Subject: kick-off, wave-propelled uncrewed surface vessel

Marine research institutes want fish and weather data from waters where a ship costs too much to keep. They need a small unmanned boat that waves drive and the sun powers. Each institute fits its own instruments, so it needs clear space, a plain 12 V supply and access without special tools. We plan for 10 boats a year.

Targets:
- At most 5.6 m long and 1.5 m wide over everything. Draught at most 1 m, for harbour slips.
- 250 kg fitted for research, plus 130 kg of payload in two lots of 65 kg.
- At least 1 knot from waves alone in an ordinary sea, and 2 knots under power in a calm. It will be towed at 5 knots.
- Three months between visits, in salt water and full sun.
- If capsized, it rights itself with no one near, empty or loaded.
- 300 W of solar charging. Instruments and radios draw 40 W and must run 36 hours without sun.
- Craned by two lifting points, each rated 3,950 N upward.
- A hand pull of 150 N just under the wind sensor does no harm.
- Ships must see it: all-round light, radar reflector, AIS.
- A crew alongside can cut all powered drives from outside.

Given interfaces: an echo sounder transducer, 180 mm across and 55 mm high, with four M6 threads on a 150 mm circle, looking down; its transceiver, 140 x 290 x 130 mm, on four M5 screws at 156 x 250 mm; a wind sensor with a 1 inch, 14 TPI marine mount.

Cost aim: EUR 45,000 a boat in parts and labour, and no more than EUR 40,000 of tooling in all.

We are a small-craft and instrument builder. Joinery, laminating, machining, plate work, plastics and printing are in house or close by, and we buy from the usual foundries, moulders, extruders and electronics firms.

# The design

**What the sea and the crane ask**

Four cases size the boat: waves on whatever turns them into thrust, a 5 knot tow, the crane, and a capsize with nobody near. At 5 knots (2.57 m/s) the dynamic pressure is 3.4 kPa. Ten boats a year and the tooling limit favour flat cut parts, printed shapes and a few cheap formers.

**Wave thrust within a metre of draught**

A float towing a rack of wings on a tether works well, but the rack hangs several metres down and fails the draught limit. I put a fixed strut under each end of a slender hull, with a pair of sprung foils at its foot. Each end harvests its own rise and fall. The span is 1,300 mm. The struts' toes lie about 840 mm under the loaded waterline.

Each foil has 0.118 m². I design for 250 N on it, a lift coefficient of 0.63 at 5 knots. A 20 mm stainless axle carries both foils in acetal bushes that seat 120 mm apart. Lift acts 313 mm out, so the axle bends at 250 N x 253 mm / 785 mm³ = 81 MPa.

A crank on the axle hangs from a tension spring inside the strut. It is set at 35 mm x 9.4 N/mm = 330 N. At 35° it gives 370 N x 14 mm = 5 N m. Full lift on both foils, 30 mm behind the axle, gives 15 N m, so in hard seas the crank rests on its stop pins. Nothing here needs power or a seal.

Lift leaning forward by at most 35° pushes a strut with 500 N x sin 35° = 287 N. At the stern that acts 779 mm below two shoulder screws 66 mm apart, which is about 3.5 kN on each. The screws are 12 mm in reamed holes, so they carry it in shear and not by friction.

**A hull of formed skin and flat frames**

Infused glass is the obvious hull. A 3 mm laminate weighs 5.4 kg/m², and 5 mm ASA sheet weighs the same but is less stiff. ASA therefore needs more frames, and they cost mass. It also needs no lay-up or gelcoat, stands sunlight, and glues to laser-cut frames of the same plastic. At this cost aim I take ASA and accept the weight.

The skin is drawn over one plug and can stray by 2 mm. Floors, bulkheads and frames are cut 4 mm short of it, and methacrylate fills the gap. Most floors are halved into soles and inwales, which sets their stations without a jig. Deck and hatch frames are also ASA, so all grow alike in the sun.

**Righting with nobody near**

Ballast at the toes would cost 39 kg for each 100 mm that it lowers the centre of mass. A high buoyant cabin would take the deck that three solar panels fill. Instead, three chambers of about 120 litres in all lie along the starboard side under the deck. Upright, a loose steel sleeve covers the ports of each flood valve. Upside down the sleeve drops, the chambers fill, and that side sinks.

Air must leave by scuppers at the chambers' gutters, and these lie below the waterline. Each scupper therefore has an outer flap and a silicone check valve in series. A 6 L/min pump then empties the chambers in 120 / 6 = 20 minutes.

**Sun, batteries and calms**

Three 100 W panels lie on removable covers. With the autopilot the load is about 50 W, or 1,800 Wh in 36 hours. Two 12 V, 70 Ah gel batteries hold 1,680 Wh, which is too little. Four hold 3,360 Wh, so they discharge by 54%, and their 90 kg lies low amidships as ballast.

The covers' straps clamp on sleeves. The middle cover grows by 0.3% of 1,205 mm, or 3.6 mm, between its end straps. One hole fits its sleeve. The others are set nearer to it by half the growth, and float by 2.5 mm each way.

For calms, a shaft through the hull would add a gland below the waterline. A sealed pod behind the stern strut avoids that. Its frameless motor gives 1.25 N m at 867 rpm, or 113 W, straight to a 200 mm propeller, with no gearbox. A pitch of 130 mm advances 1.88 m/s without slip, or 3.7 knots. I estimate 2.8 knots afloat, good to about a fifth. The driver takes 13 A, so a full bank lasts 21 hours with nothing else on.

**Steering at 3 knots and under tow**

The rudder is 430 x 255 mm, with its stock 60 mm behind the nose. Hard over at 3 knots it feels 1.22 kPa x 0.11 m² x 1.3 = 174 N at mid chord, 67.5 mm behind the stock: 12 N m. At 5 knots that grows to about 33 N m.

A 3.5 N m worm gear motor can't turn it directly. A spur pair of 102:18 raises that to about 19 N m, and 38 N m at peak, at about 10°/s. The worm holds the angle without power. At peak the teeth carry 38 / 0.051 = 745 N, about 240 MPa at the root of the 42CrMo4 pinion. The shaft runs in two 6003 bearings behind two seals.

**Lifting, and being seen**

Stainless hoops are welded to a fixture at each end, and these bolt through transom and doubler into steel bars. The same fixtures hold the struts, so crane and wave loads share one path.

Two 25 x 3 mm aluminium masts stand between the panels. They carry most of the aerials, the camera and the wind sensor. The reflector with its light stands beside the shorter one, which ends below the lamp; a taller mast 115 mm ahead of the lamp would hide about 12°. A 150 N pull, 876 mm above the foot's socket, gives 131 N m at the socket's rim, or 129 MPa in the tube. At the bolt's hole, 30 mm further down, 106 N m is left. On about 700 mm³ that is 151 MPa, against some 240 for 6061-T6.

**How ten a year are made**

- Skin, foredeck and covers: drawn sheet over one-sided formers.
- Frames, deck, lids and fixture plates: laser-cut, with no tooling.
- Foils, rudder, cones and propeller: sintered PA12. Forty foils a year don't pay for moulds. Sintering strays by 0.3%, so screw holes that must match a shaft's threads are drilled in jigs afterwards.
- Struts: one extruded section serves both ends. The bush tubes are welded on, and the strut is sized for the softened metal.

Batteries, pumps, motors, bearings, seals, most electronics and the silicone valves are bought.

**Cables out of the wet and the way**

Power and signal looms hang to port of the hatches and pass the bulkheads in glands. Mast cables plug into sealed deck sockets. The pod's cable runs down the stern strut's trailing slot, where two pins keep it from the rudder's nose. An isolator with a red key stands between the masts.

Every gland of the power box is taken, so the isolator's switched side also feeds a sealed 12 V socket in each payload's bulkhead. All else on the boat draws at most 25.5 A of the main fuse's 30 A. That leaves 4.5 A, so each socket has a 2 A fuse in its lead. All together that is 29.5 A, too close for a hot hull, so the pumps must take turns while the pod runs.

**Assembly and service**

The skeleton is glued on a table and set into beads of glue in the skin. Chambers, transoms, pumps and deck follow. Fixtures are bolted on, and the struts arrive complete from the bench. Batteries and boxes go in through the hatches, then masts, covers and cones go on.

Foils unscrew from their axles. A screw at each strut's head sets the spring. The check valves' discs are renewed from outside. Each strut has a zinc anode meant to last a year.

**Check against the brief**

- Length 5,014 mm of 5,600 and width 1,300 mm of 1,500: met.
- Draught about 0.84 m loaded, and 0.91 m with the foils tilted to their stops: to be tested at launch.
- Mass 250 kg: missed. I estimate 280 kg, mostly through the solid ASA frames. Foam-cored frames and deck could save part of the 30 kg, at more labour; can you accept 280 kg?
- Payload 2 x 65 kg: 65 kg in mid-span bends a sole at 638 N x 62.5 mm / 5,000 mm³ = 8 MPa, of some 40 for ASA; slamming and creep are still to be worked out. Its centre must stay within 145 mm of the fore sole and 120 mm of the aft one, or the boat may not right itself.
- Self-righting: to be tested. The least righting arm is estimated at only 9 mm with the payload at that limit. An error of 9 mm in the centre of mass could use that up: it must be recalculated from every part's mass before release, and the chambers enlarged if it falls short. Once righted, the boat lists 20 to 29° until it is pumped out.
- Lifting points, 3,950 N: to be proof-loaded, after a strength sum for hoops and welds. At 410 kg that is about 1.8 times the stern's share.
- 1 knot from waves, 2 knots in a calm: to be tested.
- Tow at 5 knots: to be tested. The rudder needs 33 of the drive's 38 N m peak, above its rated 19, so the autopilot must limit the angle.
- 300 W of solar: met. 36 hours without sun: met. It takes 1,800 of 3,360 Wh, and the rudder's motor at its full 29 W throughout would take 1,040 more.
- 150 N under the wind sensor: met, at 151 MPa of some 240.
- AIS: met, by a class B transponder. Radar reflector: fitted, but the shorter mast stands just ahead of all but its top 130 mm, so its response from ahead is to be tested. All-round light: met. The tall mast, 529 mm away, hides 25 / 529 rad = 2.7°, a whip aerial 448 mm away hides 0.9° in another direction, and the collision regulations allow 6°.
- Cutting the powered drives from outside: met. Nothing switches off the foils' thrust, and a crew must know that. A 500 mm line stays on the bow hoop, too short to reach the bow foils some 1,000 mm below. The crew hooks its own rope to it and makes the boat fast before anyone reaches for the key; the struts push with at most 2 x 287 = 574 N.
- Echo sounder and wind sensor interfaces: met, with M6 on a 150 mm circle, M5 at 156 x 250 mm and 1 inch, 14 TPI.
- Access without special tools: met; hex keys open the covers and hatches.
- 12 V for an institute's further instruments: met, by a 2 A socket in each payload's bulkhead. With the rudder's motor at its full power, (3,360 - 1,800 - 1,040) Wh / 36 h = 14 W is left for the two together while the batteries are new and warm, so the allowance must follow their measured capacity; a higher average shortens the 36 hours without sun.
- Three months unattended: to be tested. The scuppers under water are the openings I would watch. A day's 50 W x 24 h = 1,200 Wh needs four hours of full sun, before losses. Whether season and latitude give that has to be calculated, like the fatigue of the foil axles at 81 MPa.
- Cost: not costed. Drawn ASA, laser-cut frames, printed foils and one strut section serve it. Before release, parts and labour have to be priced against EUR 45,000 and tooling against EUR 40,000.

We won't release the model that follows for building until you have answered on the mass. Its frames stay solid until then.

design.py (build123d, millimetres) builds the pieces and their assembly, and ends with product, the parts list, where each made piece names the folder of its shop programs. Its other words: bodies: what moves as one, the first standing still; joins: how the copies of a body hold; joints: a tree, each at 0 in the pose drawn; holds_by: the pair that keeps a setting, or hand, or load; stops: copies that meet at the end of a range; couples: gears, screws, belts and cables; springs: their two ends; cables: drawn only; order: each copy with the way it comes from, and how far; show: about six seconds of the product at work; stands: false if it is held, hung or bolted down; in_place: wound, tied or threaded where it sits; yearly: how many are made in a year; spec: the ratings, loads, sizes and flows of such a product; drives: what moves each axis; tools: tool points with their payload; balances: it walks, flies, swims or balances. Part 1 of 6:

FILE: design.py
"""5, a wave-propelled uncrewed surface vessel. x to port, y aft from the stem, z up from the toes of the struts."""
import math
from collections import namedtuple
from functools import cache

from build123d import *

X, Y, Z = Vector(1, 0, 0), Vector(0, 1, 0), Vector(0, 0, 1)
LOW = (Align.CENTER, Align.CENTER, Align.MIN)
PITCH = {3: 0.5, 4: 0.7, 5: 0.8, 6: 1, 8: 1.25, 10: 1.5, 12: 1.5, 16: 1.5, 24: 1.5, 25: 1.5}  # from M12 they are gland threads
CLEAR = {3: 3.4, 4: 4.5, 5: 5.5, 6: 6.6, 8: 9, 10: 11}
BOND = 0.1  # glue line of pieces that are clamped together
FIT_GAP, FILLET = 4, 10  # the formed skin strays by 2, so plates and wing chambers are cut short of it; methacrylate fills the gap, and laps both this far
BEARING_GRIP = 0.01  # interference of a pressed ring: seats N7, journals k6

# ================================================================ sizes: hull
SHEER = 1022  # top edge of the hull shell
DECK_T = 8
DECK = SHEER + DECK_T
CROWN = 1077  # top of the covers and the foredeck
BOW, STERN = 345, 4610  # outer faces of the transoms
BOARD_T, PAD_T = 10, 12  # transoms, bulkheads, floors and soles; mounting pads
HULL_WALL = 5
BREADTH = [(345, 182), (890, 298), (1400, 348), (2030, 374), (2700, 380), (3320, 374), (4000, 348), (4610, 300)]  # y, half breadth at the sheer
SHOULDER = [(345, 116), (890, 280), (1400, 318), (2030, 344), (2700, 350), (3320, 344), (4000, 318), (4610, 276)]  # y, half breadth of the flat top
KEEL = [(345, 735), (1400, 655), (2600, 630), (3700, 660), (4610, 748)]  # y, height of the keel
FULLNESS = [(345, 0.42), (1400, 0.76), (2600, 0.88), (3700, 0.8), (4610, 0.52)]  # y, 0.55 is an ellipse and 1 a box
FLARE = 8  # degrees that the topsides lean out
WIDEST = 2650
FORE_BULKHEAD, AFT_BULKHEAD = 2025, 3485  # front faces
DECK_JOINT = FORE_BULKHEAD + BOARD_T / 2  # the deck is cut in two lengths
Sole = namedtuple("Sole", "front back half top floors")
FORE_SOLE = Sole(1090, 1850, 150, 730, (1090, 1340, 1590, 1840))
MID_SOLE = Sole(2110, 3242, 172, 672, (2290, 2560, 2860, 3180))  # as low as the bilge allows
AFT_SOLE = Sole(3540, 4360, 152, 780, (3600, 3850, 4100, 4350))
SOLES = (FORE_SOLE, MID_SOLE, AFT_SOLE)
BOW_FLOOR = 855  # the foremost floor carries no sole
PAYLOADS, LASHING, LASHING_PITCH = (1472, 4230), (30, 10), (250, 120)  # y of the clear places on the fore and aft soles; slots for 25 mm straps
LIMBER = 20  # drain notch in each floor
SOLE_NOTCH, INWALE_NOTCH, NOTCH_PLAY = 25, 8, 0.25  # each frame is halved into its sole and inwale, which set its station
RIB, KNEE_H, DECK_KNEE = 40, 80, 45  # the floors run up the port side as ribs, and end in a knee under the deck
INWALE_W, INWALE_T, INWALE_GAP = 25, 12, 1  # these strips lap the deck to the skin and to the fore bulkhead
WING_X, WING_T, WING_FLANGE, WING_GAP = 176, 4, 30, 2  # starboard wing chambers, which flood when it capsizes and so right it; the glue gap at their ends
WING_KNEES, WING_FALL = (830, 770, 820), 35  # foot of each one's wall, and the degrees that its floor falls to a gutter along the skin
FLOOD_X, FLOOD_YS = -238, (1300, 1900, 2350, 3000, 3560, 4000)  # each chamber has two valves in the deck and two scuppers at its gutter
FLOOD_D, FLOOD_WALL, FLOOD_PORT, FLOOD_PORT_Z = 32, 3, 13, 16  # a valve is a capped pipe with four ports
SLEEVE_D, SLEEVE_WALL, SLEEVE_L, SLEEVE_LIFT = 40, 3.5, 22, 16  # its sleeve stands on the deck and covers the ports; upside down it falls against the cap
FLOOD_L, FLOOD_CAP_T = DECK_T + SLEEVE_L + SLEEVE_LIFT, 4
LINK_D, LINK_WALL, GUTTER_HOLE = 20, 2, (25, 26)  # the end chambers drain into the middle one, which is pumped dry; the holes' distance from skin and floor
SCUPPER_D, SCUPPER_HOLE, SCUPPER_UP = 25, 28, 32  # its bore, its seat in the skin, and its height over the gutter
SCUPPER_TAIL, CHECK_L, CHECK_COLLAR = 40, 12, 2  # the scuppers lie under water, so each has a second valve in the end of its tail
CHECK_BORE, CHECK_SPIDER, CHECK_DISC, CHECK_STEM = 17, 2, 20.5, 2.5  # that valve's seat, the thickness of its spokes, and its mushroom
HATCH_OFFSET = -6  # each hatch lies this far off the middle of its panel, away from the lead
HATCH_W, HATCH_L, HATCH_R = 350, 900, 50
BAY_HATCH = 220  # a square hatch between the masts leads to the sockets, the isolator, the radio set and the fin's stem
FRAME_W, FRAME_T = 28, 10  # the coamings are of the same plastic as deck and lids, so that all grow alike in the sun
GASKET_T, GASKET_SQUEEZE = 6, 2  # closed-cell foam
LID_T = 8
SPACER_D, HATCH_SPACER = 10, LID_T + GASKET_T - GASKET_SQUEEZE  # the hatch screws clamp on these sleeves, which set the squeeze
VENTS = [(262, y) for y in (1900, 3620)]  # a breather for each end compartment
GAS_VENTS, GAS_VENT_D = [(262, y) for y in (2180, 3040)], 25  # a larger one at each end of the batteries' compartment
HANGER_W, HANGER_H, HANGER_SLOT = 34, 76, (16, 48)
SIGNAL_X, POWER_X = 250, 295  # the looms hang to port of the hatches
HANGERS = [(x, y) for x in (SIGNAL_X, POWER_X) for y in (2330, 2630, 2930)] + [(SIGNAL_X, y) for y in (3700, 3950, 4200)]
OUTLETS = ((1525, 0.04), (3150, 0.04), (3810, 0.05))  # bilge outlets on the port side: y, and the way round the section
WING_OUTLET = (3455, 0.05, -1)  # that of the wing chambers' pump lies to starboard
OUTLET_D = 16
SEAL_T, SEAL_SEAT = 1.5, 1.2  # flat rings under glands, sockets and outlets, free and squeezed
FIN_Y, FIN_CHORD, FIN_T, FIN_H = 3110, 200, 44, 50  # sensor fin
FIN_FLANGE = 8
STEM_D, STEM_HEAD_D, STEM_HEAD_T, STEM_TOP, STEM_THREAD = 24, 36, 5, 66, 32  # the hollow through-hull stem that bolts the fin on
STEM_FLATS, STEM_FLATS_L = 21, 9  # a second spanner holds it by these, above its nut
STEM_BLOCK_D, STEM_BLOCK_H, STEM_BLOCK_Z = 60, 36, HULL_WALL + 0.4  # its backing block rises through the sole, where a spanner reaches nut and gland
SOUNDER_D, SOUNDER_H, SOUNDER_PCD = 180, 55, 150

# ================================================================ sizes: covers and panels
COVER_WALL = 3
COVER_R = 12  # shoulder radius
COVER_GAP = 4  # the covers' edges stand this far off the deck, which drains it
CORE_W, CORE_ENDS, CORE_HOLE = 430, (-535, 482), 26  # closed-cell foam under each panel bears on the hatch lid, and floats the upturned deck
SEAMS = (890, 2030, 3320)  # front edges of the three covers
SEAM_GAP = 4
COVER_END, COVER_TOE = 4548, 4606  # the aft cover slopes down to the deck between these
BAY_FRONT, BAY_BACK, BAY_HALF, BAY_R = 3140, 3432, 298, 10  # the mast bay
BAY_BEVEL = 16  # its ends are routed on a wedge, as the covers are longer than the router's table
PANEL_W, PANEL_L, PANEL_T = 546, 1100, 2.5
CELL, CELL_PITCH, CELL_CORNER, CELL_T = 124, 127, 12, 0.5
CELL_ROWS, CELL_COLUMNS, CELL_SHIFT = 8, 4, 20  # the cells lie off the middle, away from the lead
PANELS = ((1460, 0), (2586, 0), (3986, 180))  # y of the middle, and turn
HATCHES = [y + round(HATCH_OFFSET * math.cos(math.radians(turn))) for y, turn in PANELS]
PANEL_LEAD, PANEL_SOCKET = (-60, 528), (-150, 528)  # where the lead leaves the underside, and where it plugs into the deck
STRAPS = (((290, 1295), (324, 1990)), ((324, 2075), (322, 3280)), ((322, 3358), (285, 4232)))  # hold-down straps of each cover, port side
STRAP_FOOT, STRAP_W, STRAP_T, STRAP_PITCH = 20, 12, 3, 34
STRAP_SLEEVE, STRAP_SLEEVE_L, COVER_FLOAT = 8, 3.5, 2.5  # the straps clamp on sleeves; a cover fits the first of them, and floats this far every way on the rest
COVER_GROWTH = 0.003  # of its length, when it is 35 K warmer than the deck
BLOCK_L, BLOCK_W = 50, 20
RAIL_H, RAIL_L, LONG_RAIL_L = 40, 1090, 1260  # rails under the covers carry the lift of a sea to the straps
RAILS, LONG_RAIL = ((251, 915, 2.8), (293, 2045, 0), (298, 3440, -2.4)), (303, 2045, 0)  # x, y of the front end, and degrees of splay; the long one runs on beside the mast bay
LOCKER_Y, LOCKER_W, LOCKER_L, LOCKER_R = 596, 170, 224, 20  # the small foredeck hatch
LOCKER_SCREW, LEDGE = 75, 18
LOCKER_TIP = 45  # this length of the lid has no ledge: pressed there, it tips up
CHAFE_L, CHAFE_T = 92, 2  # stainless strip at the front of the foredeck

# ================================================================ sizes: cones and fixtures
# y, half breadth at the sheer, half breadth of the top, top, sheer, keel, fullness
BOW_CONE = [(62, 22, 10, 1050, 1028, 772, 0.8), (155, 77, 45, 1060, 1029, 760, 0.58), (250, 130, 80, 1069, 1029, 747, 0.47), (BOW, 181, 115, CROWN, DECK, 735, 0.43)]
STERN_CONE = [(STERN, 299, 276, DECK, 1012, 748, 0.52), (4710, 246, 220, 1015, 993, 754, 0.52), (4810, 176, 150, 994, 971, 769, 0.52), (4900, 104, 82, 970, 949, 808, 0.52),
              (4960, 50, 34, 950, 932, 862, 0.52), (4988, 20, 10, 939, 925, 900, 0.52)]
CONE_WALL = 3.5
CONE_VENT, CONE_VENT_D = (135, 4810), 10  # x, y; it lets the air out of the stern cone, which floods freely
BOW_CONE_SCREWS = [(s * x, z) for s in (1, -1) for x, z in ((152, 1008), (48, 795))]  # x, z
STERN_CONE_SCREWS = [(s * x, z) for s in (1, -1) for x, z in ((266, 985), (140, 815))]
CONE_BOSS, CONE_SEAT, CONE_RECESS, CONE_HOLE = 20, 9, 13, 5.8  # boss diameter, length under the head, recess diameter, and the hole that is drilled after sintering
TONGUE_T, TONGUE_L, TONGUE_Z = 12, 34, (930, 1030)  # the fender's tongue
FENDER_BOLT = (80, 1014)  # y, z
FENDER_WALL, FENDER_HOLLOW = 6, 40  # wall, and degrees of the nose that are hollow
PLATE_T = 5  # fixtures and mast feet
BOLT_X, BOLT_PITCH = 55, 60  # M10 bolts through the transoms
BOW_BOLTS, STERN_BOLTS = 920, 850  # height of the middle pair
BAR_W, BAR_T, BAR_L, BAR_THREAD = 30, 25, 150, 15  # backing bars; their threads are blind, so no water follows the bolts
HOOP_D, STERN_HOOP_D = 16, 18
BOW_HOOP_R, BOW_HOOP_STRAIGHT, BOW_HOOP_GAP, BOW_HOOP_AT = 45, 38, 1, (312, 1131)
LUG_T = 10
STERN_HOOP_HALF, STERN_HOOP_R, STERN_HOOP_RAKE = 62, 32, 28
STERN_HOOP_FOOT, STERN_HOOP_LEG, STERN_HOOP_ARM = 928, 82, 105  # height of the feet, upright and raked straights
GUSSET_ARM, GUSSET_TOE = 72, 8  # a gusset behind each knee runs this far up the raked arm

# ================================================================ sizes: struts and foils
FOIL_Z = 30  # height of both axles
BOW_AXLE, STERN_AXLE = 260, 4696
BOW_RAKE = 6
STRUT_T, STRUT_NOSE, STRUT_TAIL, STRUT_TAIL_T = 36, -36, 60, 16.4  # section, from the axle
STRUT_FLAT = (-12, 14)
SPRING_WAY = (48, 24)  # the void for crank and spring
SLOT_W, SLOT_ROOT, TANG_T, TANG_ROOT = 10.5, 29, 10, 42  # the trailing slot holds tangs, and the pod cable behind them
STRUT_FOOT, TOE_T = -21, 5.5
BOW_HEAD, STERN_HEAD = 975, 825  # top of each strut, from the axle
BOW_STRUT_BOLTS = ((-12, 945), (12, 865))  # y, z from the axle
STERN_STRUT_BOLTS = ((-12, 810), (12, 748))
FITTED_D, FITTED_L = 12, 45  # the strut bolts are shoulder screws, ISO 7379, in reamed holes, so they hold in shear
CHEEK_X = STRUT_T / 2 + 0.1  # the cheeks are welded on a spacer of this half width
NOSE_SCREW, TANG_PIN = -29.5, 51  # y from the axle
BLADE_PINS, POD_PINS, GUDGEON_PINS = (250, 430, 610), (132, 178), (268, 312)
KEEPER_PINS = (500, 680)  # they cross the stern strut's slot, and keep the pod's cable from the rudder's nose
KEEPER_MOUTH, KEEPER_LEAD = 14, 3.5  # their holes are countersunk from this far off the middle, which breaks the edge all round on the tapering tail
BLADE_Z, BLADE_TAIL = (232, 672), 400  # the fixed bow blade
ANODE, ANODE_Z, ANODE_PITCH, ANODE_SEAT = (110, 24, 16), 125, 60, 6  # a year's zinc
AXLE_D, AXLE_HALF, AXLE_LEAD = 20, 245, 1.5
# Strut and stubs are not aged after welding: their walls are sized for the softened metal beside the seam
STUB_D, STUB_WALL, STUB_END = 32, 5, 70  # a tube welded on each side of the strut reaches into the foil and sets the bushes 120 apart
BUSH_D, BUSH_SEAT, BUSH_FLANGE_D, BUSH_FLANGE_T, BUSH_PLAY, BUSH_GRIP = 24, 20, 32, 3, 0.28, 0.09
CRANK_T, CRANK_HUB, CRANK_ARM, CRANK_R, HOOK_D = 10, 35, 17, 23, 6.5
CRANK_W, CRANK_STEP, CRANK_FILLET = 18, 15, 6.5  # the hub is three pins wide, and steps down to the arm this far above the axle
BUSH_L, BUSH_RELIEF = STUB_END - CRANK_W / 2 - 1, 0.4  # the bushes reach into the strut, and set the crank on the axle's pin hole
BOW_PIN, STERN_PIN, CRANK_PIN_L = 5, 6, 32  # the two ends' pins differ, and enter their cranks from aft only, so that no crank or axle can be pinned wrong
KNOCK_OUT = {BOW_PIN: 4.2, STERN_PIN: 5.2}  # the hole ahead of each pin stops it, and passes a pin punch of 4 or 5, which covers the hollow pin's end
ANVIL_WAY = 10  # an anvil reaches through the strut's nose and backs the crank's hub while its pin is pressed
THIMBLE_D, THIMBLE_THROAT = 11, 4.5  # the lower hook rocks in this acetal saddle
FOIL_RANGE, STOP_D = 35, 6
SPRING_D, SPRING_WIRE, SPRING_FREE, SPRING_L = 22, 4, 200, 235  # 9.4 N/mm, set to 330 N
HOOK_SAG = 0.9  # the upper hook, which hardly moves, lies this far past the middle of its eye
SPRING_START = CRANK_R + (THIMBLE_THROAT - SPRING_WIRE) / 2
ROD_D, ROD_WALL, ROD_EYE, ROD_NUT = 10, 1.5, 8, 5.2  # tension tube, with a nut welded on its top
GUIDE_Z, GUIDE_T, GUIDE_PLAY = 700, 3, 1  # a plate on the tube holds its nut under the screw, and keeps it from turning
TENSION_SCREW, TENSION_GAP = 60, 5  # the screw still takes the nut when the spring is slack; at 375 N the nut meets the cap
FOIL_ROOT = STRUT_T / 2 + 5  # clear of the stub's weld
FOIL_THRUST, FOIL_BOSS = STUB_END + BUSH_FLANGE_T + 0.5, 41  # the face that bears on the bush, and the swelling round the stub
FOIL_TIP, ROOT_CHORD, TIP_CHORD, FOIL_TAIL = 650, 215, 130, 173
FOIL_JOINT, TENON_L, TENON_WALL = 340, 60, 3  # each foil is sintered in two lengths
TENON_PIN = (FOIL_JOINT - TENON_L / 2, 60)  # x, y of the pin that locks the glued tenon
FOIL_CELL = ((22, 9.3), (60, 9.3), (95, 7), (120, 4.4))  # the flooded cell: y, half height
FOIL_SCREWS, BLADE_SPACER = (100, 220), 4  # each screw clamps a sleeve on the axle; sleeve and tip drive the blade as dowels
FOIL_SCREW_SEAT = -AXLE_D / 2 - BLADE_SPACER

# ================================================================ sizes: rudder and its actuator
RUDDER_FOOT, RUDDER_H, RUDDER_CHORD, RUDDER_T = 315, 430, 255, 32
RUDDER_NOSE = -60  # the stock lies just ahead of the quarter chord, which balances the blade
RUDDER_Y = STERN_AXLE + STRUT_TAIL + 3 - RUDDER_NOSE
RUDDER_HEAD = 52  # the blade is sintered in two lengths
RUDDER_CELLS = (((-46, 6), (-22, 10.5)), ((22, 12.2), (40, 12.2), (72, 10.4)), ((76, 10.1), (120, 6.2), (150, 2.9)))
RUDDER_RANGE = 45
STOCK_D, STOCK_FOOT = 16, 283
RUDDER_SCREWS, RUDDER_SCREW_SEAT = (60, 240, 404), -STOCK_D / 2 - BLADE_SPACER
GUDGEON_Z, GUDGEON_H, GUDGEON_D, GUDGEON_TANG = 282, 30, 30, 74
ACTUATOR_Z = 888  # underside of the housing; all sizes of the actuator are from there
CASE_R, CASE_FRONT, CASE_H, CASE_FLOOR, CASE_WALL, CASE_CORNER = 77, -78, 34, 12, 12, 20
CAP_H, CAP_ROOF, CASE_GASKET, CASE_SQUEEZE = 42, 4, 1.5, 0.3
MODULE, PINION_TEETH, WHEEL_TEETH, BACKLASH = 1, 18, 102, 0.08
CENTRES = MODULE * (PINION_TEETH + WHEEL_TEETH) / 2
PINION_ANGLE = -13 * 360 / WHEEL_TEETH  # a tooth of the wheel points at the pinion
PINION_AT = (CENTRES * math.cos(math.radians(PINION_ANGLE)), CENTRES * math.sin(math.radians(PINION_ANGLE)))
WHEEL_ROOM, PINION_ROOM = 108, 28
WHEEL_Z, PINION_Z, PINION_TOP, PINION_HUB, SET_SCREW_Z = (14, 24), (13, 25), 33.5, 15, 29.5
STOP_R, STOP_GROOVE, STOP_DEPTH, STOP_ARC = 40, 8, 5, 46
MOTOR_PLATE_T = 5
MOTOR_PLATE_SCREWS = [(s * 59, y) for s in (1, -1) for y in (-14, 6)]
PLATE_DOWEL, PLATE_DOWEL_D, PLATE_DOWEL_L, PLATE_DOWEL_SEAT = (24, -56), 3, 12, 8  # close beside the pinion, it holds the motor's shaft in line with the bearing; the far screws stop the plate turning
SENSOR_SCREWS = ((-15, 0), (15, 0))
CASE_FEET = [(s * x, y) for s in (1, -1) for x, y in ((50, -66), (62, -34))]
CASE_SCREWS = [(s * x, y) for s in (1, -1) for x, y in ((22, -72), (71, -58), (71, -6), (40, 58.7))]
CASE_GLAND = (-CASE_R, -20, 19)  # in the cap's starboard wall
SHAFT_D, COLLAR_D, SHAFT_Z = 17, 22, (-76, 31)
CARTRIDGE_D, CARTRIDGE_Z, SPIGOT_H, CARTRIDGE_FLANGE, CARTRIDGE_FLANGE_T, CARTRIDGE_PCD = 42, -44, 8, 62, 6, 52
LOWER_BEARING, UPPER_BEARING, SEALS_Z, LIP_D = -26, -2, -41, 31
RUDDER_SEAL_W = 7  # two seals in a row, both facing the sea, with grease between them
END_FLOAT = 0.2  # of the rudder's and the propeller's bearings, so that no cover preloads them
KEY_W, KEY_L, KEY_Z = 5, 14, 16
COUPLING_D, COUPLING_L, COUPLING_PIN = 28, 56, 14

# ================================================================ sizes: pod (along its axis, aft from the housing's front)
POD_Y, POD_Z, POD_D, POD_L = 4800, 185, 80, 104
POD_BORE, STATOR_SEAT, WINDING_ROOM, POD_BEARING, POD_SEAL = 70.05, 70, 78, 80, 89
POD_SEAL_W = 5  # two seals in a row, with grease between them
POD_CAP_T, POD_SPIGOT, POD_RING, POD_SCREW_Z, POD_NOSE_SCREW = 5, 20, 14.5, 6, 25
POD_RELIEF, POD_RELIEF_L = 72, 10  # the O-ring passes the screw holes free, and is squeezed on a cone behind them
POD_GLAND_Z, POD_FLAT, POD_EXIT = 34, 38.8, 20.5
PROP_SHAFT_D, PROP_SEAT_D, SEAL_LAND_END = 12, 10, 101  # the shaft steps down behind the seals, so that its pin hole misses their lips
DRIVE_PIN_Z, PROP_THREAD_END, SPINNER_PIN_D, SPINNER_PIN_Z, PROP_SHAFT_END = 112, 162, 2.5, 167, 173
PROP_D, PROP_PITCH, HUB_D, HUB_Z, SPINNER_L = 200, 130, 42, (106, 146), 60
BLADE_ROWS = ((14, 30, 8), (35, 40, 6), (60, 44, 4.5), (82, 36, 3), (94, 24, 2.4), (PROP_D / 2, 9, 2))  # radius, chord, thickness
PROP_CAMBER, PROP_EDGE, PROP_FILLET = 0.035, 0.8, 3  # camber as a share of the chord, thickness of the trailing edge, radius at the root
GROOVE_W, GROOVE_DEPTH = 2.7, 1.5  # for O-rings of 2 mm cord

# ================================================================ sizes: masts
MAST_X, MAST_Y, MAST_D, MAST_WALL = 258, 3310, 25, 3
TALL_MAST, SHORT_MAST = 2020, 1690  # tops
FOOT_W, FOOT_L, FOOT_HOLES = 70, 110, (48, 86)
FOOT_BACKING_W, FOOT_BACKING_L, FOOT_BACKING_T = 120, 130, 20  # let into the heads of two ring frames; its threads are blind
MAST_FRAMES = (MAST_Y - FOOT_BACKING_L / 2, MAST_Y + FOOT_BACKING_L / 2 - BOARD_T)  # front faces
MAST_RIB, MAST_KNEE = 70, (130, 50)  # their depth; x and depth of the inner end of each knee
SOCKET_D, SOCKET_WALL, SOCKET_TOP, MAST_BOLT = 32, 3.2, 1190, 1160
ARM_Z, ARM_REACH, ARM_W, ARM_T = 1112, 115, 36, 10
ADAPTER_Z, ADAPTER_D, ADAPTER_H = 1972, 40, 94
ADAPTER_SCREW_Z, ADAPTER_SCREW_L = 20, 8  # its tip bears on the mast, and keeps the wind sensor's heading while the glue sets
MOUNT_D, MOUNT_PITCH, MOUNT_L = 25.4, 25.4 / 14, 20  # 1 inch, 14 TPI marine mount
PORT_AERIALS, STARBOARD_AERIALS = AERIALS = (62, 126), (50, 104)  # from the mast
BRACKET_T, COLLAR_H, CLAMP_D = 9, 22, 37
PORT_BRACKET, PORT_BRACKET_TURN, STARBOARD_BRACKET = 1802, -58, 1680  # top faces
CAMERA_Z, CAMERA_FACE = 1550, 26
TUBE_D, REFLECTOR_H, TUBE_AERIAL_H = 40, 698, 572
TIE_Z, TIE_T = 1682, 6  # between the starboard bracket and the short mast's top
LIGHT_SOCKET = (-172, 3275)
SIGNAL_SOCKETS = {"camera": (-172, 3305), "wind": (172, 3335)}
AERIAL_SOCKETS = {"satellite": (-284, 3385), "AIS": (172, 3400), "position": (-172, 3335), "starboard whip": (-160, 3215), "port whip": (172, 3305), "UHF": (172, 3275)}
MAST_SOCKETS = [LIGHT_SOCKET, *SIGNAL_SOCKETS.values(), *AERIAL_SOCKETS.values()]
WIND_HOLE_D, WIND_HOLE_Z, WIND_HOLE_TURN = 8, 68, 135  # the wind sensor's lead leaves by the side of its adapter
ISOLATOR_AT, ISOLATOR_HOLE, ISOLATOR_SCREW = (-195, 3395), 34, 28
ISOLATOR_GASKET, ISOLATOR_SQUEEZE = 2, 0.4

# ================================================================ sizes: what the hull holds
BATTERY = (170, 260, 220)
BATTERY_PAD_T, BATTERY_GAP, BATTERY_PAD_Y, SIDE_PAD_Z = 10, 7, 236, 28  # self-adhesive foam pads between and on the batteries, whose cases stray by 2
BATTERY_FRONT, TERMINAL = 2168, (55, 100)
BATTERY_X = (BATTERY[0] + BATTERY_GAP) / 2
BATTERY_Y = [BATTERY_FRONT + BATTERY[1] / 2 + k * (BATTERY[1] + BATTERY_GAP) for k in (0, 1)]
BANK_Y = sum(BATTERY_Y) / 2
BANK_W, BANK_L = 2 * BATTERY[0] + BATTERY_GAP, 2 * BATTERY[1] + BATTERY_GAP
WELL = (-BANK_W / 2 - 0.2, BANK_W / 2 + 12.5)  # x of the floors' knees: the batteries go in with room to port, and cleats push them to starboard
BAND_T, BAND_W, BAND_FOOT, BAND_R = 3, 40, 32, 3
BAND_HALF, BAND_H = BANK_L / 2 + 4.5, BATTERY[2] + BATTERY_GAP  # inside
BAND_SCREWS = (BAND_HALF + 19, 11)
CLEAT, CLEAT_SCREWS, CLEAT_SLOT, CLEAT_TRAVEL = (50, 44), ((12, 27), (-12, 27)), 8, 6  # slotted, and screwed down once they bear on the batteries
END_CLEAT_X, SIDE_CLEAT_Z = 35, 710
BOX_W, BOX_L, BOX_H, BOX_WALL, BOX_END = 224, 170, 80, 3, 8
BOX_EARS, BOX_EAR_T, BOX_LID_T, BOX_GLAND_Z, BOX_POST = (276, 110), 6, 5, 50, 14
BOX_LID_PITCH, BOX_LID_EDGE = (116, 84), 10  # of the lid's screws; acrylic wants 2.5 diameters from them to its edge
BOX_LID_SCREWS = [(i * BOX_LID_PITCH[0], k * BOX_LID_PITCH[1]) for i in (-1, 0, 1) for k in (1, 0, -1) if i or k]
CONTROL_BOX_Y, POWER_BOX_Y = 1190, 2905
POWER_FRONT = {"minus": -82, "wing pump": -49, "radio": -16, "computer": 16, "link": 49, "fore pump": 82}  # x of each gland, and of its terminal
POWER_BACK = {"plus": -82, "pod": -49, "rudder": -16, "sounder": 16, "aft pump": 49, "mid pump": 82}
CONTROL_BACK = {"modem": -74, "radio": -16, "link": 49}
LOCKNUT_FLATS, LOCKNUT_T, GLAND_WALL = 22, 5, 2  # M16 x 1.5, and the wall in front of it
PCB_T = 1.6
POWER_PCB, POWER_PCB_HOLES, POWER_TERMINAL = (200, 110), [(x, y) for x in (-94, 0, 94) for y in (-27, 27)], 46
PILOT_PCB, PILOT_PCB_HOLES, PILOT_AT, PILOT_TERMINAL = (130, 90), [(x, y) for x in (-60, 60) for y in (-40, 40)], (25, 0), 38
MODEM_PLUG = (-58, -8)  # on the autopilot board
MODEM, MODEM_AT, MODEM_HOLES = (42, 46, 13), (-74, 0), [(0, -28), (0, 28)]
Unit = namedtuple("Unit", "size holes")  # a bought case on a flange with four M5 holes
CHARGER = Unit((100, 95, 40), (80, 110))
RADIO = Unit((200, 110, 60), (170, 126))
TRANSCEIVER = Unit((140, 290, 130), (156, 250))
COMPUTER = Unit((100, 100, 40), (80, 116))
POD_DRIVER = Unit((70, 120, 35), (86, 100))
FUSE_BLOCK = Unit((70, 30, 32), (86, 16))
PUMP = Unit((60, 110, 60), (76, 60))
UNIT_FLANGE = 2
CHARGERS_AT, CHARGER_XS, CHARGER_PAD = (40, 780), (-130, 0, 130), (370, 140)  # x, z on the fore bulkhead, and x from there
RADIO_AT, RADIO_PAD = (-110, 850), (200, 156)  # x, z on the aft bulkhead
WING_PUMP_AT, PUMP_PAD = (170, 760), (96, 116)  # likewise
TRANSCEIVER_AT, POD_DRIVER_AT, COMPUTER_AT = (-62, 3860), (95, 3960), (-110, 3170)
FUSES = ((120, 2754), (-120, 2754))  # main and charging
PUMPS, HOSE_REACH, HOSE_BORE, HOSE_D = ((90, 1770), (120, 3185), (95, 3760)), 50, 10, 14
FORE_GLANDS = {"panel": (PANEL_SOCKET[0], 965), "modem": (235, 970), "radio": (270, 940), "link": (235, 905), "pump": (285, 885)}  # x, z
AFT_GLANDS = {"rudder": (20, 930), "pod": (60, 905), "data": (20, 880), "sounder": (100, 870), "transducer": (20, 830), "pump": (150, 840)}
STERN_SOCKETS = {"rudder": (-150, 942.2), "pod": (-120, 876)}
PAYLOAD_SOCKETS = (105, 950), (-155, 965)  # x, z of the payloads' 12 V sockets on the fore and aft bulkheads


# ================================================================ helpers
# A hole made on the drill. kind: plain, reamed, sunk (for a countersunk screw), tapped (through), blind (tapped, depth is the thread's), stopped (plain and blind) or stepped (likewise, to a depth stop); lead: the chamfer of a reamed or plain one
Drilled = namedtuple("Drilled", "at along d depth kind lead", defaults=("plain", 0))


def at(point, way=Z, x=None):
    """The place at point whose z axis runs along way."""
    return Plane(origin=point, x_dir=x, z_dir=way).location


def spaced(a, b, count):
    return [a + (b - a) * k / (count - 1) for k in range(count)]


def corners(width, length, x=0, y=0):
    return [(x + sx * width / 2, y + sy * length / 2) for sx in (1, -1) for sy in (1, -1)]


def polar(radius, degrees):
    return radius * math.cos(math.radians(degrees)), radius * math.sin(math.radians(degrees))


def closed(*edges):
    """A face bounded by the given edges, with straight lines across the gaps between them."""
    links = [Edge.make_line(a @ 1, b @ 0) for a, b in zip(edges, edges[1:] + edges[:1]) if (a @ 1 - b @ 0).length > 1e-4]
    return Face(Wire([*edges, *links]))


def peg(point, way, d, length, mode=Mode.ADD):
    """Adds a cylinder to the part being built."""
    with Locations(at(point, way)):
        Cylinder(d / 2, length, align=LOW, mode=mode)


def bore(point, way, d, depth):
    peg(point, way, d, depth, Mode.SUBTRACT)


def block(x0, x1, y0, y1, z0, z1, mode=Mode.ADD):
    with Locations(((x0 + x1) / 2, (y0 + y1) / 2, (z0 + z1) / 2)):
        Box(abs(x1 - x0), abs(y1 - y0), abs(z1 - z0), mode=mode)


def nut_pocket(place, across_flats, depth):
    """Cuts a hexagonal pocket that keeps a nut from turning, in the part being built."""
    with BuildSketch(Plane(place)) as outline:
        RegularPolygon(across_flats / 2 + 0.15, 6, major_radius=False)
    extrude(outline.sketch, amount=depth, mode=Mode.SUBTRACT)


def turned(profile):
    """A half section of (r, z) points revolved about z; a third number is the radius of the arc that leads to that point."""
    with BuildPart() as part:
        with BuildSketch(Plane.XZ):
            with BuildLine():
                for a, b in zip(profile, [*profile[1:], profile[0]]):
                    RadiusArc(a[:2], b[:2], b[2]) if len(b) > 2 else Line(a[:2], b)
            make_face()
        revolve(axis=Axis.Z)
    return part.part


def drill_point(d):
    return d / 2 / math.tan(math.radians(59))


def drill(holes):
    """Cuts drilled holes in the part being built; threads are plain, at their major diameter."""
    tools = []
    for hole in holes:
        r, depth = hole.d / 2, hole.depth
        if hole.kind == "blind":
            core, deep = r - PITCH[hole.d] / 2, depth + 3 * PITCH[hole.d]
            profile = [(r, 0), (r, depth), (core, depth), (core, deep), (0, deep + drill_point(2 * core))]
        elif hole.kind in ("stopped", "stepped"):
            profile = [(r, 0), (r, depth), (0, depth + drill_point(hole.d))]
        elif hole.kind == "sunk":
            head, r = 1.12 * hole.d + 0.1, CLEAR[hole.d] / 2
            profile = [(head, 0), (r, head - r), (r, depth), (0, depth)]
        elif hole.lead:
            profile = [(r + hole.lead, 0), (r, hole.lead), (r, depth), (0, depth)]
        else:
            profile = [(r, 0), (r, depth), (0, depth)]
        tools.append(turned([(0, 0), *profile]).moved(at(hole.at, hole.along)))
    add(tools, mode=Mode.SUBTRACT)


def through(points, d, thickness, kind="tapped"):
    """Holes down through a plate that lies on z = 0."""
    return [Drilled((x, y, thickness), -Z, d, thickness, kind) for x, y in points]


def cut_outs(points, d):
    """Round holes in the sketch being drawn."""
    with Locations(*points):
        Circle(d / 2, mode=Mode.SUBTRACT)


def naca(chord, thickness, nose, tail=0.8):
    """The upper half of a symmetrical four-digit section as (y, half thickness), from the nose to a blunt tail."""
    half = lambda u: 5 * thickness * (0.2969 * math.sqrt(u) - 0.126 * u - 0.3516 * u ** 2 + 0.2843 * u ** 3 - 0.1036 * u ** 4) + tail * u
    return [(nose + chord * u, half(u)) for u in (k * k / 100 for k in range(11))]


def wing_face(half, place):
    """A closed section from its upper half; place turns (y, half thickness) into a point."""
    points = [place(y, t) for y, t in half[::-1]] + [place(y, -t) for y, t in half[1:]]
    return closed(Edge.make_spline(points, parameters=list(range(len(points)))))


def cell_face(half, place, inset=0.0):
    """A hollow in a wing, from the corners of its upper half."""
    rows = [(y + inset * ((k == 0) - (k == len(half) - 1)), t - inset) for k, (y, t) in enumerate(half)]
    return Face(Wire.make_polygon([place(y, t) for y, t in rows] + [place(y, -t) for y, t in rows[::-1]]))


# ================================================================ hull lines
def fair(table, y):
    """The value at y of a batten bent through the table's stations (a natural cubic spline)."""
    ys, vs = zip(*table)
    h = [b - a for a, b in zip(ys, ys[1:])]
    bend = [0.0] * len(ys)
    for _ in range(20):
        for i in range(1, len(ys) - 1):
            kink = (vs[i + 1] - vs[i]) / h[i] - (vs[i] - vs[i - 1]) / h[i - 1]
            bend[i] = (6 * kink - h[i - 1] * bend[i - 1] - h[i] * bend[i + 1]) / (2 * (h[i - 1] + h[i]))
    i = min(max(sum(y >= s for s in ys) - 1, 0), len(h) - 1)
    t = (y - ys[i]) / h[i]
    return (1 - t) * vs[i] + t * vs[i + 1] - t * (1 - t) * h[i] ** 2 / 6 * ((2 - t) * bend[i] + (1 + t) * bend[i + 1])


def bilge_curve(y, half, sheer, keel, full, t):
    """A point of a half section: t runs from 0 at the sheer to 1 at the keel."""
    drop = (sheer - keel) * full
    poles = [(half, sheer), (half - min(drop, 2 * half) * math.tan(math.radians(FLARE)), sheer - drop), (half * full * 0.9, keel), (0, keel)]
    weights = [(1 - t) ** 3, 3 * t * (1 - t) ** 2, 3 * t * t * (1 - t), t ** 3]
    return Vector(sum(w * p[0] for w, p in zip(weights, poles)), y, sum(w * p[1] for w, p in zip(weights, poles)))


def hull_point(y, t):
    return bilge_curve(y, fair(BREADTH, y), SHEER, fair(KEEL, y), fair(FULLNESS, y), t)


def hull_normal(y, t):
    return (hull_point(y + 1, t) - hull_point(y - 1, t)).cross(hull_point(y, t - 0.001) - hull_point(y, t + 0.001)).normalized()


def both_sides(port):
    """A curve from the port sheer round the keel to the starboard sheer."""
    points = port + [Vector(-p.X, p.Y, p.Z) for p in port[-2::-1]]
    return Edge.make_spline(points, parameters=list(range(len(points))))


def inside_point(y, t, wall):
    n = hull_normal(y, t)
    return hull_point(y, t) - Vector(n.X, 0, n.Z) * (wall / (1 - n.Y ** 2))


def way_round(y, z, fall=0):
    """The t at which the inside of the skin meets a line that leaves the centre plane at height z, and falls at that angle."""
    low, high = 0, 1
    for _ in range(20):
        t = (low + high) / 2
        p = inside_point(y, t, HULL_WALL + BOND)
        low, high = (t, high) if p.Z > z - p.X * math.tan(math.radians(fall)) else (low, t)
    return t


def inside_breadth(y, z, fall=0):
    return inside_point(y, way_round(y, z, fall), HULL_WALL + BOND).X / math.cos(math.radians(fall))


def inside_line(y0, y1, z, side=1, inset=0, fall=0):
    """Laid flat, the line along which a shelf meets the inside of the skin."""
    return Edge.make_spline([(side * (inside_breadth(y, z, fall) - inset), y, 0) for y in spaced(y0, y1, 12)])


def half_section(y, wall=0.0):
    """Points from the sheer to the keel at station y, on the skin or a wall's thickness inside it."""
    points = [inside_point(y, t, wall) for t in spaced(0, 1, 13)]
    lead = points[1] - points[0]
    points[0] += lead * ((SHEER - points[0].Z) / lead.Z)
    return points


def hull_body(y0, y1, wall=0.0):
    with BuildPart() as body:
        loft([closed(both_sides(half_section(y, wall))) for y in spaced(y0, y1, 25)])
    return body.part


def hull_outline(y, wall):
    """The section at y as a flat face: x across, y up."""
    return closed(both_sides([Vector(p.X, p.Z, 0) for p in half_section(y, wall)]))


def inside_outline(front):
    """A board that stands across the hull, with its glue gap; the gap opens towards the wider side."""
    return hull_outline(front if front < WIDEST else front + BOARD_T, HULL_WALL + FIT_GAP)


def across(front, thickness=BOARD_T):
    """The place of a board that stands across the hull; its top face looks forward."""
    return at((0, front + thickness, 0), -Y, X)


def on_skin(y, t, side=1):
    """A place on the outside of the hull, looking out; side is 1 to port and -1 to starboard."""
    return at(*(Vector(side * v.X, v.Y, v.Z) for v in (hull_point(y, t), hull_normal(y, t))))


# The plates that run up to the deck on both sides, and the bays between them; a wing's seat is where the plane under its floor crosses the centre plane.
WALLS = (BOW + BOARD_T, BOW_FLOOR, FORE_BULKHEAD, MAST_FRAMES[0], AFT_BULKHEAD, AFT_SOLE.floors[-1], STERN - 2 * BOARD_T)
BAYS = [(front + BOARD_T, back) for front, back in zip(WALLS, WALLS[1:])]
Wing = namedtuple("Wing", "front back knee seat")
FALL_COS, FALL_TAN = math.cos(math.radians(WING_FALL)), math.tan(math.radians(WING_FALL))
WINGS = [Wing(*BAYS[bay], knee, knee + WING_X * FALL_TAN) for bay, knee in zip((1, 2, 4), WING_KNEES)]


def wing_plane(wing):
    return Pos(0, 0, wing.seat) * Rot(0, -WING_FALL, 0)


def over_gutter(wing, y, up):
    """The way round the section at which the skin lies that far above a wing chamber's floor."""
    return way_round(y, wing.seat + up / FALL_COS, WING_FALL)


def in_gutter(wing, y, off, up):
    """A point in a wing chamber, that far off the skin and above the floor."""
    point = inside_point(y, over_gutter(wing, y, up), HULL_WALL + off)
    return Vector(-point.X, y, point.Z)


OUTLET_PLACES = [on_skin(*outlet) for outlet in (*OUTLETS, WING_OUTLET)]
SCUPPER_PLACES = [on_skin(y, over_gutter(wing, y, SCUPPER_UP), -1) for wing in WINGS for y in FLOOD_YS if wing.front < y < wing.back]
FORE_DRAIN, SUCTION, AFT_DRAIN = [(round(p.X), round(p.Z)) for p in (in_gutter(wing, y, *GUTTER_HOLE) for wing, y in zip(WINGS, WALLS[2:5]))]
FIN_PLACE = at(hull_point(FIN_Y, 1), -hull_normal(FIN_Y, 1), X)
HULL_HOLES = [Drilled(place.position + place.z_axis.direction, -place.z_axis.direction, d, HULL_WALL + 2)
              for places, d in ((OUTLET_PLACES, OUTLET_D + 0.5), (SCUPPER_PLACES, SCUPPER_HOLE), ([on_skin(FIN_Y, 1)], STEM_D + 0.5)) for place in places]


# ================================================================ hull, bulkheads, floors and soles
def make_hull():
    """One skin from transom to transom."""
    with BuildPart() as hull:
        add(hull_body(BOW + BOARD_T + BOND, STERN - BOARD_T - BOND))
        add(hull_body(BOW, STERN, HULL_WALL), mode=Mode.SUBTRACT)
        split(bisect_by=Plane.XY.offset(SHEER - BOND), keep=Keep.BOTTOM)
        drill(HULL_HOLES)
    return hull.part


def transom_bolts(middle):
    return [(s * BOLT_X, middle + k * BOLT_PITCH) for s in (1, -1) for k in (-1, 0, 1)]


def unit_holes(unit, x=0, y=0):
    return corners(*unit.holes, x, y)


BOW_TRANSOM_HOLES = through(BOW_CONE_SCREWS, 5, BOARD_T)
STERN_TRANSOM_HOLES = through(STERN_CONE_SCREWS, 5, BOARD_T) + through(STERN_SOCKETS.values(), 16, BOARD_T)
FORE_BULKHEAD_HOLES = through([*FORE_GLANDS.values(), PAYLOAD_SOCKETS[0]], 16, BOARD_T)
AFT_BULKHEAD_HOLES = through([*AFT_GLANDS.values(), PAYLOAD_SOCKETS[1]], 16, BOARD_T)
BOW_DOUBLER_HOLES = [Drilled((x, z, BOARD_T), -Z, 6, 3, "stopped") for x, z in BOW_CONE_SCREWS]
STERN_DOUBLER_HOLES = [Drilled((x, z, 0), Z, 6, 3, "stopped") for x, z in STERN_CONE_SCREWS]
CHARGER_PAD_HOLES = through([p for x in CHARGER_XS for p in unit_holes(CHARGER, x)], 5, PAD_T)
RADIO_PAD_HOLES, PUMP_PAD_HOLES = (through(unit_holes(unit), 5, PAD_T) for unit in (RADIO, PUMP))


def transom(station, bolts, holes):
    with BuildPart() as wall:
        with BuildSketch():
            add(hull_outline(station, 0))
            cut_outs(transom_bolts(bolts), CLEAR[10])
        extrude(amount=BOARD_T)
        drill(holes)
    return wall.part


def make_bow_transom():
    return transom(BOW + BOARD_T, BOW_BOLTS, BOW_TRANSOM_HOLES)


def make_stern_transom():
    return transom(STERN - BOARD_T, STERN_BOLTS, STERN_TRANSOM_HOLES)


def bulkhead(front, holes, *openings):
    """openings: (points, diameter)."""
    with BuildPart() as wall:
        with BuildSketch():
            add(inside_outline(front))
            for points, d in openings:
                cut_outs(points, d)
        extrude(amount=BOARD_T)
        drill(holes)
    return wall.part

def make_fore_bulkhead():
    return bulkhead(FORE_BULKHEAD, FORE_BULKHEAD_HOLES, ([FORE_DRAIN], LINK_D))


def make_aft_bulkhead():
    return bulkhead(AFT_BULKHEAD, AFT_BULKHEAD_HOLES, ([AFT_DRAIN], LINK_D + 2 * BOND))


def make_bow_doubler():
    """Laps the transom to the skin, spreads the strut's load and closes the threads of the cone's screws."""
    return bulkhead(BOW + BOARD_T, BOW_DOUBLER_HOLES, (transom_bolts(BOW_BOLTS), CLEAR[10]))


def make_stern_doubler():
    return bulkhead(STERN - 2 * BOARD_T, STERN_DOUBLER_HOLES, (transom_bolts(STERN_BOLTS), CLEAR[10]), (STERN_SOCKETS.values(), 18))


def mounting_pad(size, holes):
    """Bonded on a bulkhead, so that no screw goes through the watertight wall."""
    with BuildPart() as pad:
        with BuildSketch():
            RectangleRounded(*size, 8)
        extrude(amount=PAD_T)
        drill(holes)
    return pad.part


def make_charger_pad():
    return mounting_pad(CHARGER_PAD, CHARGER_PAD_HOLES)


def make_radio_pad():
    return mounting_pad(RADIO_PAD, RADIO_PAD_HOLES)


def make_pump_pad():
    return mounting_pad(PUMP_PAD, PUMP_PAD_HOLES)


def make_cable_hanger():
    """Its top edge, on y = 0, is bonded under the deck."""
    with BuildPart() as hanger:
        with BuildSketch() as outline:
            Rectangle(HANGER_W, HANGER_H, align=(Align.CENTER, Align.MAX))
            fillet(outline.vertices().group_by(Axis.Y)[0], 12)
            with Locations((0, 8 + HANGER_SLOT[1] / 2 - HANGER_H)):
                SlotOverall(*HANGER_SLOT[::-1], rotation=90, mode=Mode.SUBTRACT)
        extrude(amount=BOARD_T)
    return hanger.part


INWALE_Z = SHEER - INWALE_T
FLOORS = [(BOW_FLOOR, None), *((front, sole) for sole in SOLES for front in sole.floors)]
FRAMES = [*(front for front, _ in FLOORS), *MAST_FRAMES]
CLEAT_FLOORS = MID_SOLE.floors[:2]
CLEAT_FLOOR_HOLES = through([(BANK_W / 2 + y, SIDE_CLEAT_Z + x) for x, y in CLEAT_SCREWS], 6, BOARD_T)
FORE_MAST_FRAME_HOLES = through([SUCTION], 16, BOARD_T)


def cut_away(x0, x1, z0):
    """Takes all between x0 and x1 and above z0 out of the sketch being drawn."""
    with Locations(((x0 + x1) / 2, z0)):
        Rectangle(abs(x1 - x0), 500, align=(Align.CENTER, Align.MIN), mode=Mode.SUBTRACT)


def frame_opening(front, rib, points):
    """The polygon, as far as it leaves a rib of that depth along the skin."""
    with BuildSketch() as opening:
        Polygon(*points, align=None)
        add(hull_outline(front, HULL_WALL + rib), mode=Mode.INTERSECT)
    return opening.sketch


def inwale_seat(front):
    """How far out a frame's head reaches, in the inwale's notch."""
    return round(inside_breadth(front, INWALE_Z)) - INWALE_W + INWALE_NOTCH


def frame_notches(front):
    """Cuts the limber and the inwales' seats in the sketch being drawn. A frame that closes a wing chamber has no seats: the inwales end against it."""
    cut_outs([(0, fair(KEEL, front) + HULL_WALL)], LIMBER)
    if front not in WALLS:
        for s in (1, -1):
            cut_away(s * inwale_seat(front), s * 500, INWALE_Z)


def make_floor(number):
    """A frame under a sole. To port it runs up to the deck; to starboard it carries a wing chamber, or closes its end."""
    front, sole = FLOORS[number - 1]
    top, (starboard, port) = (sole or FORE_SOLE).top, WELL
    with BuildPart() as floor:
        with BuildSketch():
            add(inside_outline(front))
            add(frame_opening(front, RIB, [(starboard, top), (port, top), (port, top + KNEE_H), (port + 400, top + KNEE_H + 400), (starboard, top + KNEE_H + 400)]), mode=Mode.SUBTRACT)
            with Locations((inwale_seat(front), SHEER)):
                Polygon((0, 0), (-DECK_KNEE, 0), (0, -DECK_KNEE), align=None)
            if sole:
                edge = sole.half + NOTCH_PLAY
                cut_away(*(WELL if sole is MID_SOLE else (-edge, edge)), top)
                cut_away(SOLE_NOTCH - edge, edge - SOLE_NOTCH, top - BOARD_T)
            for wing in (wing for wing in WINGS if wing.front < front < wing.back):
                with Locations(Pos(0, wing.seat) * Rot(0, 0, WING_FALL)):
                    Rectangle(600, 600, align=(Align.MAX, Align.MIN), mode=Mode.SUBTRACT)
            frame_notches(front)
        extrude(amount=BOARD_T)
        if front in CLEAT_FLOORS:
            drill(CLEAT_FLOOR_HOLES)
    return floor.part


def mast_frame(front):
    """A deep frame whose knees reach in under the masts' feet. The fore one closes the mid wing chamber and takes the tail of its suction hose, which passes through the aft one."""
    x, depth = MAST_KNEE
    with BuildPart() as frame:
        with BuildSketch():
            add(inside_outline(front))
            add(frame_opening(front, MAST_RIB, mirrored([(x + 400, SHEER - depth - 400), (x, SHEER - depth), (x, SHEER + 10)])), mode=Mode.SUBTRACT)
            if front in WALLS:
                add(frame_opening(front, MAST_RIB - 10, [(-500, 0), (WELL[0], 0), (WELL[0], SHEER - depth), (-500, SHEER - depth)]))
            else:
                cut_outs([SUCTION], HOSE_D + 4)
            cut_outs([AFT_DRAIN], LINK_D + 2 * BOND)
            for s in (1, -1):
                cut_away(*(s * MAST_X + k * (FOOT_BACKING_W / 2 + NOTCH_PLAY) for k in (1, -1)), SHEER - FOOT_BACKING_T)
            frame_notches(front)
        extrude(amount=BOARD_T)
        if front in WALLS:
            drill(FORE_MAST_FRAME_HOLES)
    return frame.part


def make_fore_mast_frame():
    return mast_frame(MAST_FRAMES[0])


def make_aft_mast_frame():
    return mast_frame(MAST_FRAMES[1])


def make_inwale(bay):
    """Cut to the port side and turned over for starboard. It spaces the plates, and the skin's free edge is clamped to its line."""
    y0, y1 = BAYS[bay]
    with BuildPart() as inwale:
        extrude(closed(inside_line(y0, y1, INWALE_Z, inset=INWALE_GAP), inside_line(y1, y0, INWALE_Z, inset=INWALE_W)), amount=INWALE_T, dir=Z)
        for front in (front for front in FRAMES if y0 < front < y1):
            block(0, inwale_seat(front) + NOTCH_PLAY, front - NOTCH_PLAY, front + BOARD_T + NOTCH_PLAY, 0, INWALE_T, Mode.SUBTRACT)
    return inwale.part


def make_inwale_fillets():
    """The glue in the wedge between the inwales' square edges and the flaring skin."""
    with BuildPart() as fillets:
        for y0, y1 in BAYS:
            for s in (1, -1):
                strip = closed(inside_line(y0, y1, INWALE_Z, s, INWALE_GAP), Edge.make_line((s * 500, y1, 0), (s * 500, y0, 0)))
                extrude(Pos(0, 0, INWALE_Z) * strip, amount=INWALE_T - 2 * BOND, dir=Z)
        add(Pos(0, 0.5, 0) * hull_body(BOW, STERN, HULL_WALL + BOND), mode=Mode.INTERSECT)  # set back, as the formed skin is least true at the bow
    return fillets.part


def skin_band(y, depth):
    """A strip of that depth along the inside of the skin, at station y."""
    inner = [Vector(-p.X, p.Y, p.Z) for p in half_section(y, HULL_WALL + depth)]
    return closed(both_sides(half_section(y, HULL_WALL + BOND / 2)), both_sides(inner))


def plate_fillet(front):
    """The glue round one plate: it fills the gap and rises on both faces, up to the inwales."""
    back = front + BOARD_T
    y0, y1 = front - FILLET - 1, back + FILLET + 1
    with BuildPart() as bead:
        loft([skin_band(y, depth) for y, depth in ((front - FILLET, 1), (front + 1, FILLET + 1), (back - 1, FILLET + 1), (back + FILLET, 1))], ruled=True)
        split(bisect_by=Plane.XY.offset(SHEER - BOND if front in WALLS else INWALE_Z), keep=Keep.BOTTOM)
        extrude(across(front) * inside_outline(front), amount=BOARD_T, dir=-Y, mode=Mode.SUBTRACT)
        block(-500, 500, y0, front, 0 if front == WALLS[0] else INWALE_Z, SHEER, Mode.SUBTRACT)
        block(-500, 500, back, y1, 0 if front == WALLS[-1] else INWALE_Z, SHEER, Mode.SUBTRACT)
        if front in FRAMES:
            block(-LIMBER / 2, LIMBER / 2, y0, y1, 0, SHEER, Mode.SUBTRACT)
        for sole in (sole for sole in SOLES if sole.front < y1 and y0 < sole.back):
            block(-sole.half, sole.half, sole.front, sole.back, sole.top - BOARD_T, SHEER, Mode.SUBTRACT)
        for wing in (wing for wing in WINGS if wing.front < y1 and y0 < wing.back):
            with Locations(wing_plane(wing)):
                block(-600, 0, wing.front, wing.back, 0, WING_T + FILLET if front in WALLS else 600, Mode.SUBTRACT)
    return bead.part


def make_frame_fillets():
    """Beads of methacrylate are laid on the skin, and the finished skeleton is set down into them."""
    with BuildPart() as fillets:
        add([plate_fillet(front) for front in sorted({*WALLS, *FRAMES})])
    return fillets.part


BUTT_STRAP = (1 - WING_X, round(inside_breadth(FORE_BULKHEAD - INWALE_W, INWALE_Z) - INWALE_W - 1))  # x of its ends


def make_butt_strap():
    with BuildPart() as strap:
        block(*BUTT_STRAP, 0, INWALE_W, 0, INWALE_T)
    return strap.part


def wing_edge(wing, y):
    """Where a wing chamber's floor ends, along its slope."""
    return FIT_GAP - inside_breadth(y, wing.seat, WING_FALL)


def wing_plan(wing, inner):
    """A wing chamber's floor in its own plane, from x = inner to the glue gap at the starboard skin."""
    y0, y1 = wing.front + WING_GAP, wing.back - WING_GAP
    return closed(Edge.make_line((inner, y0, 0), (inner, y1, 0)), inside_line(y1, y0, wing.seat, -1, FIT_GAP, WING_FALL))


def wing_section(wing, y, thickness, edge):
    """Flange, wall and floor at station y, of that thickness towards the wet side; the floor ends at edge, along its slope."""
    inner, outer, lip = -WING_X, -WING_X - thickness, -WING_X - WING_FLANGE
    corner = (outer, wing.seat + outer * FALL_TAN + thickness / FALL_COS)
    low, high = ((p.X, p.Z) for p in ((wing_plane(wing) * Pos(edge, 0, up)).position for up in (0, thickness)))
    with BuildSketch(Plane.XZ.offset(-y)) as section:
        Polygon(low, (inner, wing.knee), (inner, SHEER), (lip, SHEER), (lip, SHEER - thickness), (outer, SHEER - thickness), corner, high, align=None)
        for x, radius in ((outer, WING_T), (inner, 2 * WING_T)):
            fillet([v for v in section.vertices() if abs(v.X - x) < 0.01], radius)
    return section.sketch


@cache
def make_wing_chamber(number):
    """Floor, wall and a flange under the deck, bent hot from one sheet. It stays dry until the boat is on its side."""
    wing, stub = WINGS[number], -WING_X / FALL_COS - 3 * WING_T
    with BuildPart() as chamber:
        extrude(wing_section(wing, wing.front + WING_GAP, WING_T, stub), amount=wing.back - wing.front - 2 * WING_GAP, dir=Y)
        add(extrude(wing_plan(wing, stub), amount=WING_T, dir=Z, mode=Mode.PRIVATE).moved(wing_plane(wing)))
    return chamber.part


def seam_section(wing, y):
    """The fillet in a wing chamber's gutter, run on a little under the floor."""
    skin = [in_gutter(wing, y, BOND / 2, up) for up in spaced(-1, WING_T + FILLET, 3)]
    heel = (wing_plane(wing) * Pos(wing_edge(wing, y) + FILLET + 2 * WING_T, y, -1)).position
    return closed(Edge.make_three_point_arc(*skin), Edge.make_line(skin[-1], heel))


def chamber_fillet(number):
    wing = WINGS[number]
    with BuildPart() as bead:
        loft([seam_section(wing, y) for y in spaced(wing.front, wing.back, 13)])
        split(bisect_by=Plane(wing_plane(wing)))
        for y, way in ((wing.front, Y), (wing.back, -Y)):
            extrude(wing_section(wing, y, WING_T + FILLET, wing_edge(wing, y) + WING_T), amount=WING_GAP + FILLET, dir=way)
        add(make_wing_chamber(number), mode=Mode.SUBTRACT)
    return bead.part


def make_chamber_fillets():
    """Laid from the wet side before the deck goes on: they fill the gaps, and lap each chamber to the skin and to its end walls."""
    with BuildPart() as fillets:
        add([chamber_fillet(number) for number in range(len(WINGS))])
    return fillets.part


LINK_L = AFT_BULKHEAD + BOARD_T - MAST_FRAMES[0]


def make_link_pipe():
    """Drains the aft wing chamber into the middle one, through the dry bay under the masts."""
    return ring(LINK_D - 2 * LINK_WALL, LINK_D, 0, LINK_L)


FLOOD_PORTS = [Drilled(way * (FLOOD_D / 2) + Z * FLOOD_PORT_Z, -way, FLOOD_PORT, FLOOD_D) for way in (X, Y)]


def make_flood_pipe():
    with BuildPart() as pipe:
        peg((0, 0, 0), Z, FLOOD_D, FLOOD_L)
        bore((0, 0, 0), Z, FLOOD_D - 2 * FLOOD_WALL, FLOOD_L)
        drill(FLOOD_PORTS)
    return pipe.part


def make_flood_sleeve():
    """The sea presses on it evenly, so only its weight moves it. Its play lets air in while the chamber is pumped."""
    return ring(SLEEVE_D - 2 * SLEEVE_WALL, SLEEVE_D, 0, SLEEVE_L)


def make_flood_cap():
    with BuildPart() as cap:
        peg((0, 0, 0), Z, SLEEVE_D, FLOOD_CAP_T)
    return cap.part


END_CLEATS = [Pos(x, BANK_Y + s * BANK_L / 2, MID_SOLE.top) * Rot(0, 0, 90 - 90 * s) for s in (-1, 1) for x in (END_CLEAT_X, -END_CLEAT_X)]
SIDE_CLEATS = [at((BANK_W / 2, front + BOARD_T, SIDE_CLEAT_Z), Y, Z) for front in CLEAT_FLOORS]
BAND_PLACES = [Pos(s * BATTERY_X, BANK_Y, MID_SOLE.top) * Rot(0, 0, 90) for s in (1, -1)]
BAND_HOLES = [p for s in (1, -1) for p in corners(2 * BAND_SCREWS[1], 2 * BAND_SCREWS[0], s * BATTERY_X, BANK_Y)]
FORE_SOLE_HOLES = through(corners(*BOX_EARS, 0, CONTROL_BOX_Y) + unit_holes(PUMP, *PUMPS[0]), 5, BOARD_T)
MID_SOLE_HOLES = through(corners(*BOX_EARS, 0, POWER_BOX_Y) + unit_holes(PUMP, *PUMPS[1]) + [p for fuse in FUSES for p in unit_holes(FUSE_BLOCK, *fuse)] + unit_holes(COMPUTER, *COMPUTER_AT) + BAND_HOLES, 5, BOARD_T)
MID_SOLE_HOLES += through([tuple((place * Pos(*screw)).position)[:2] for place in END_CLEATS for screw in CLEAT_SCREWS], 6, BOARD_T)
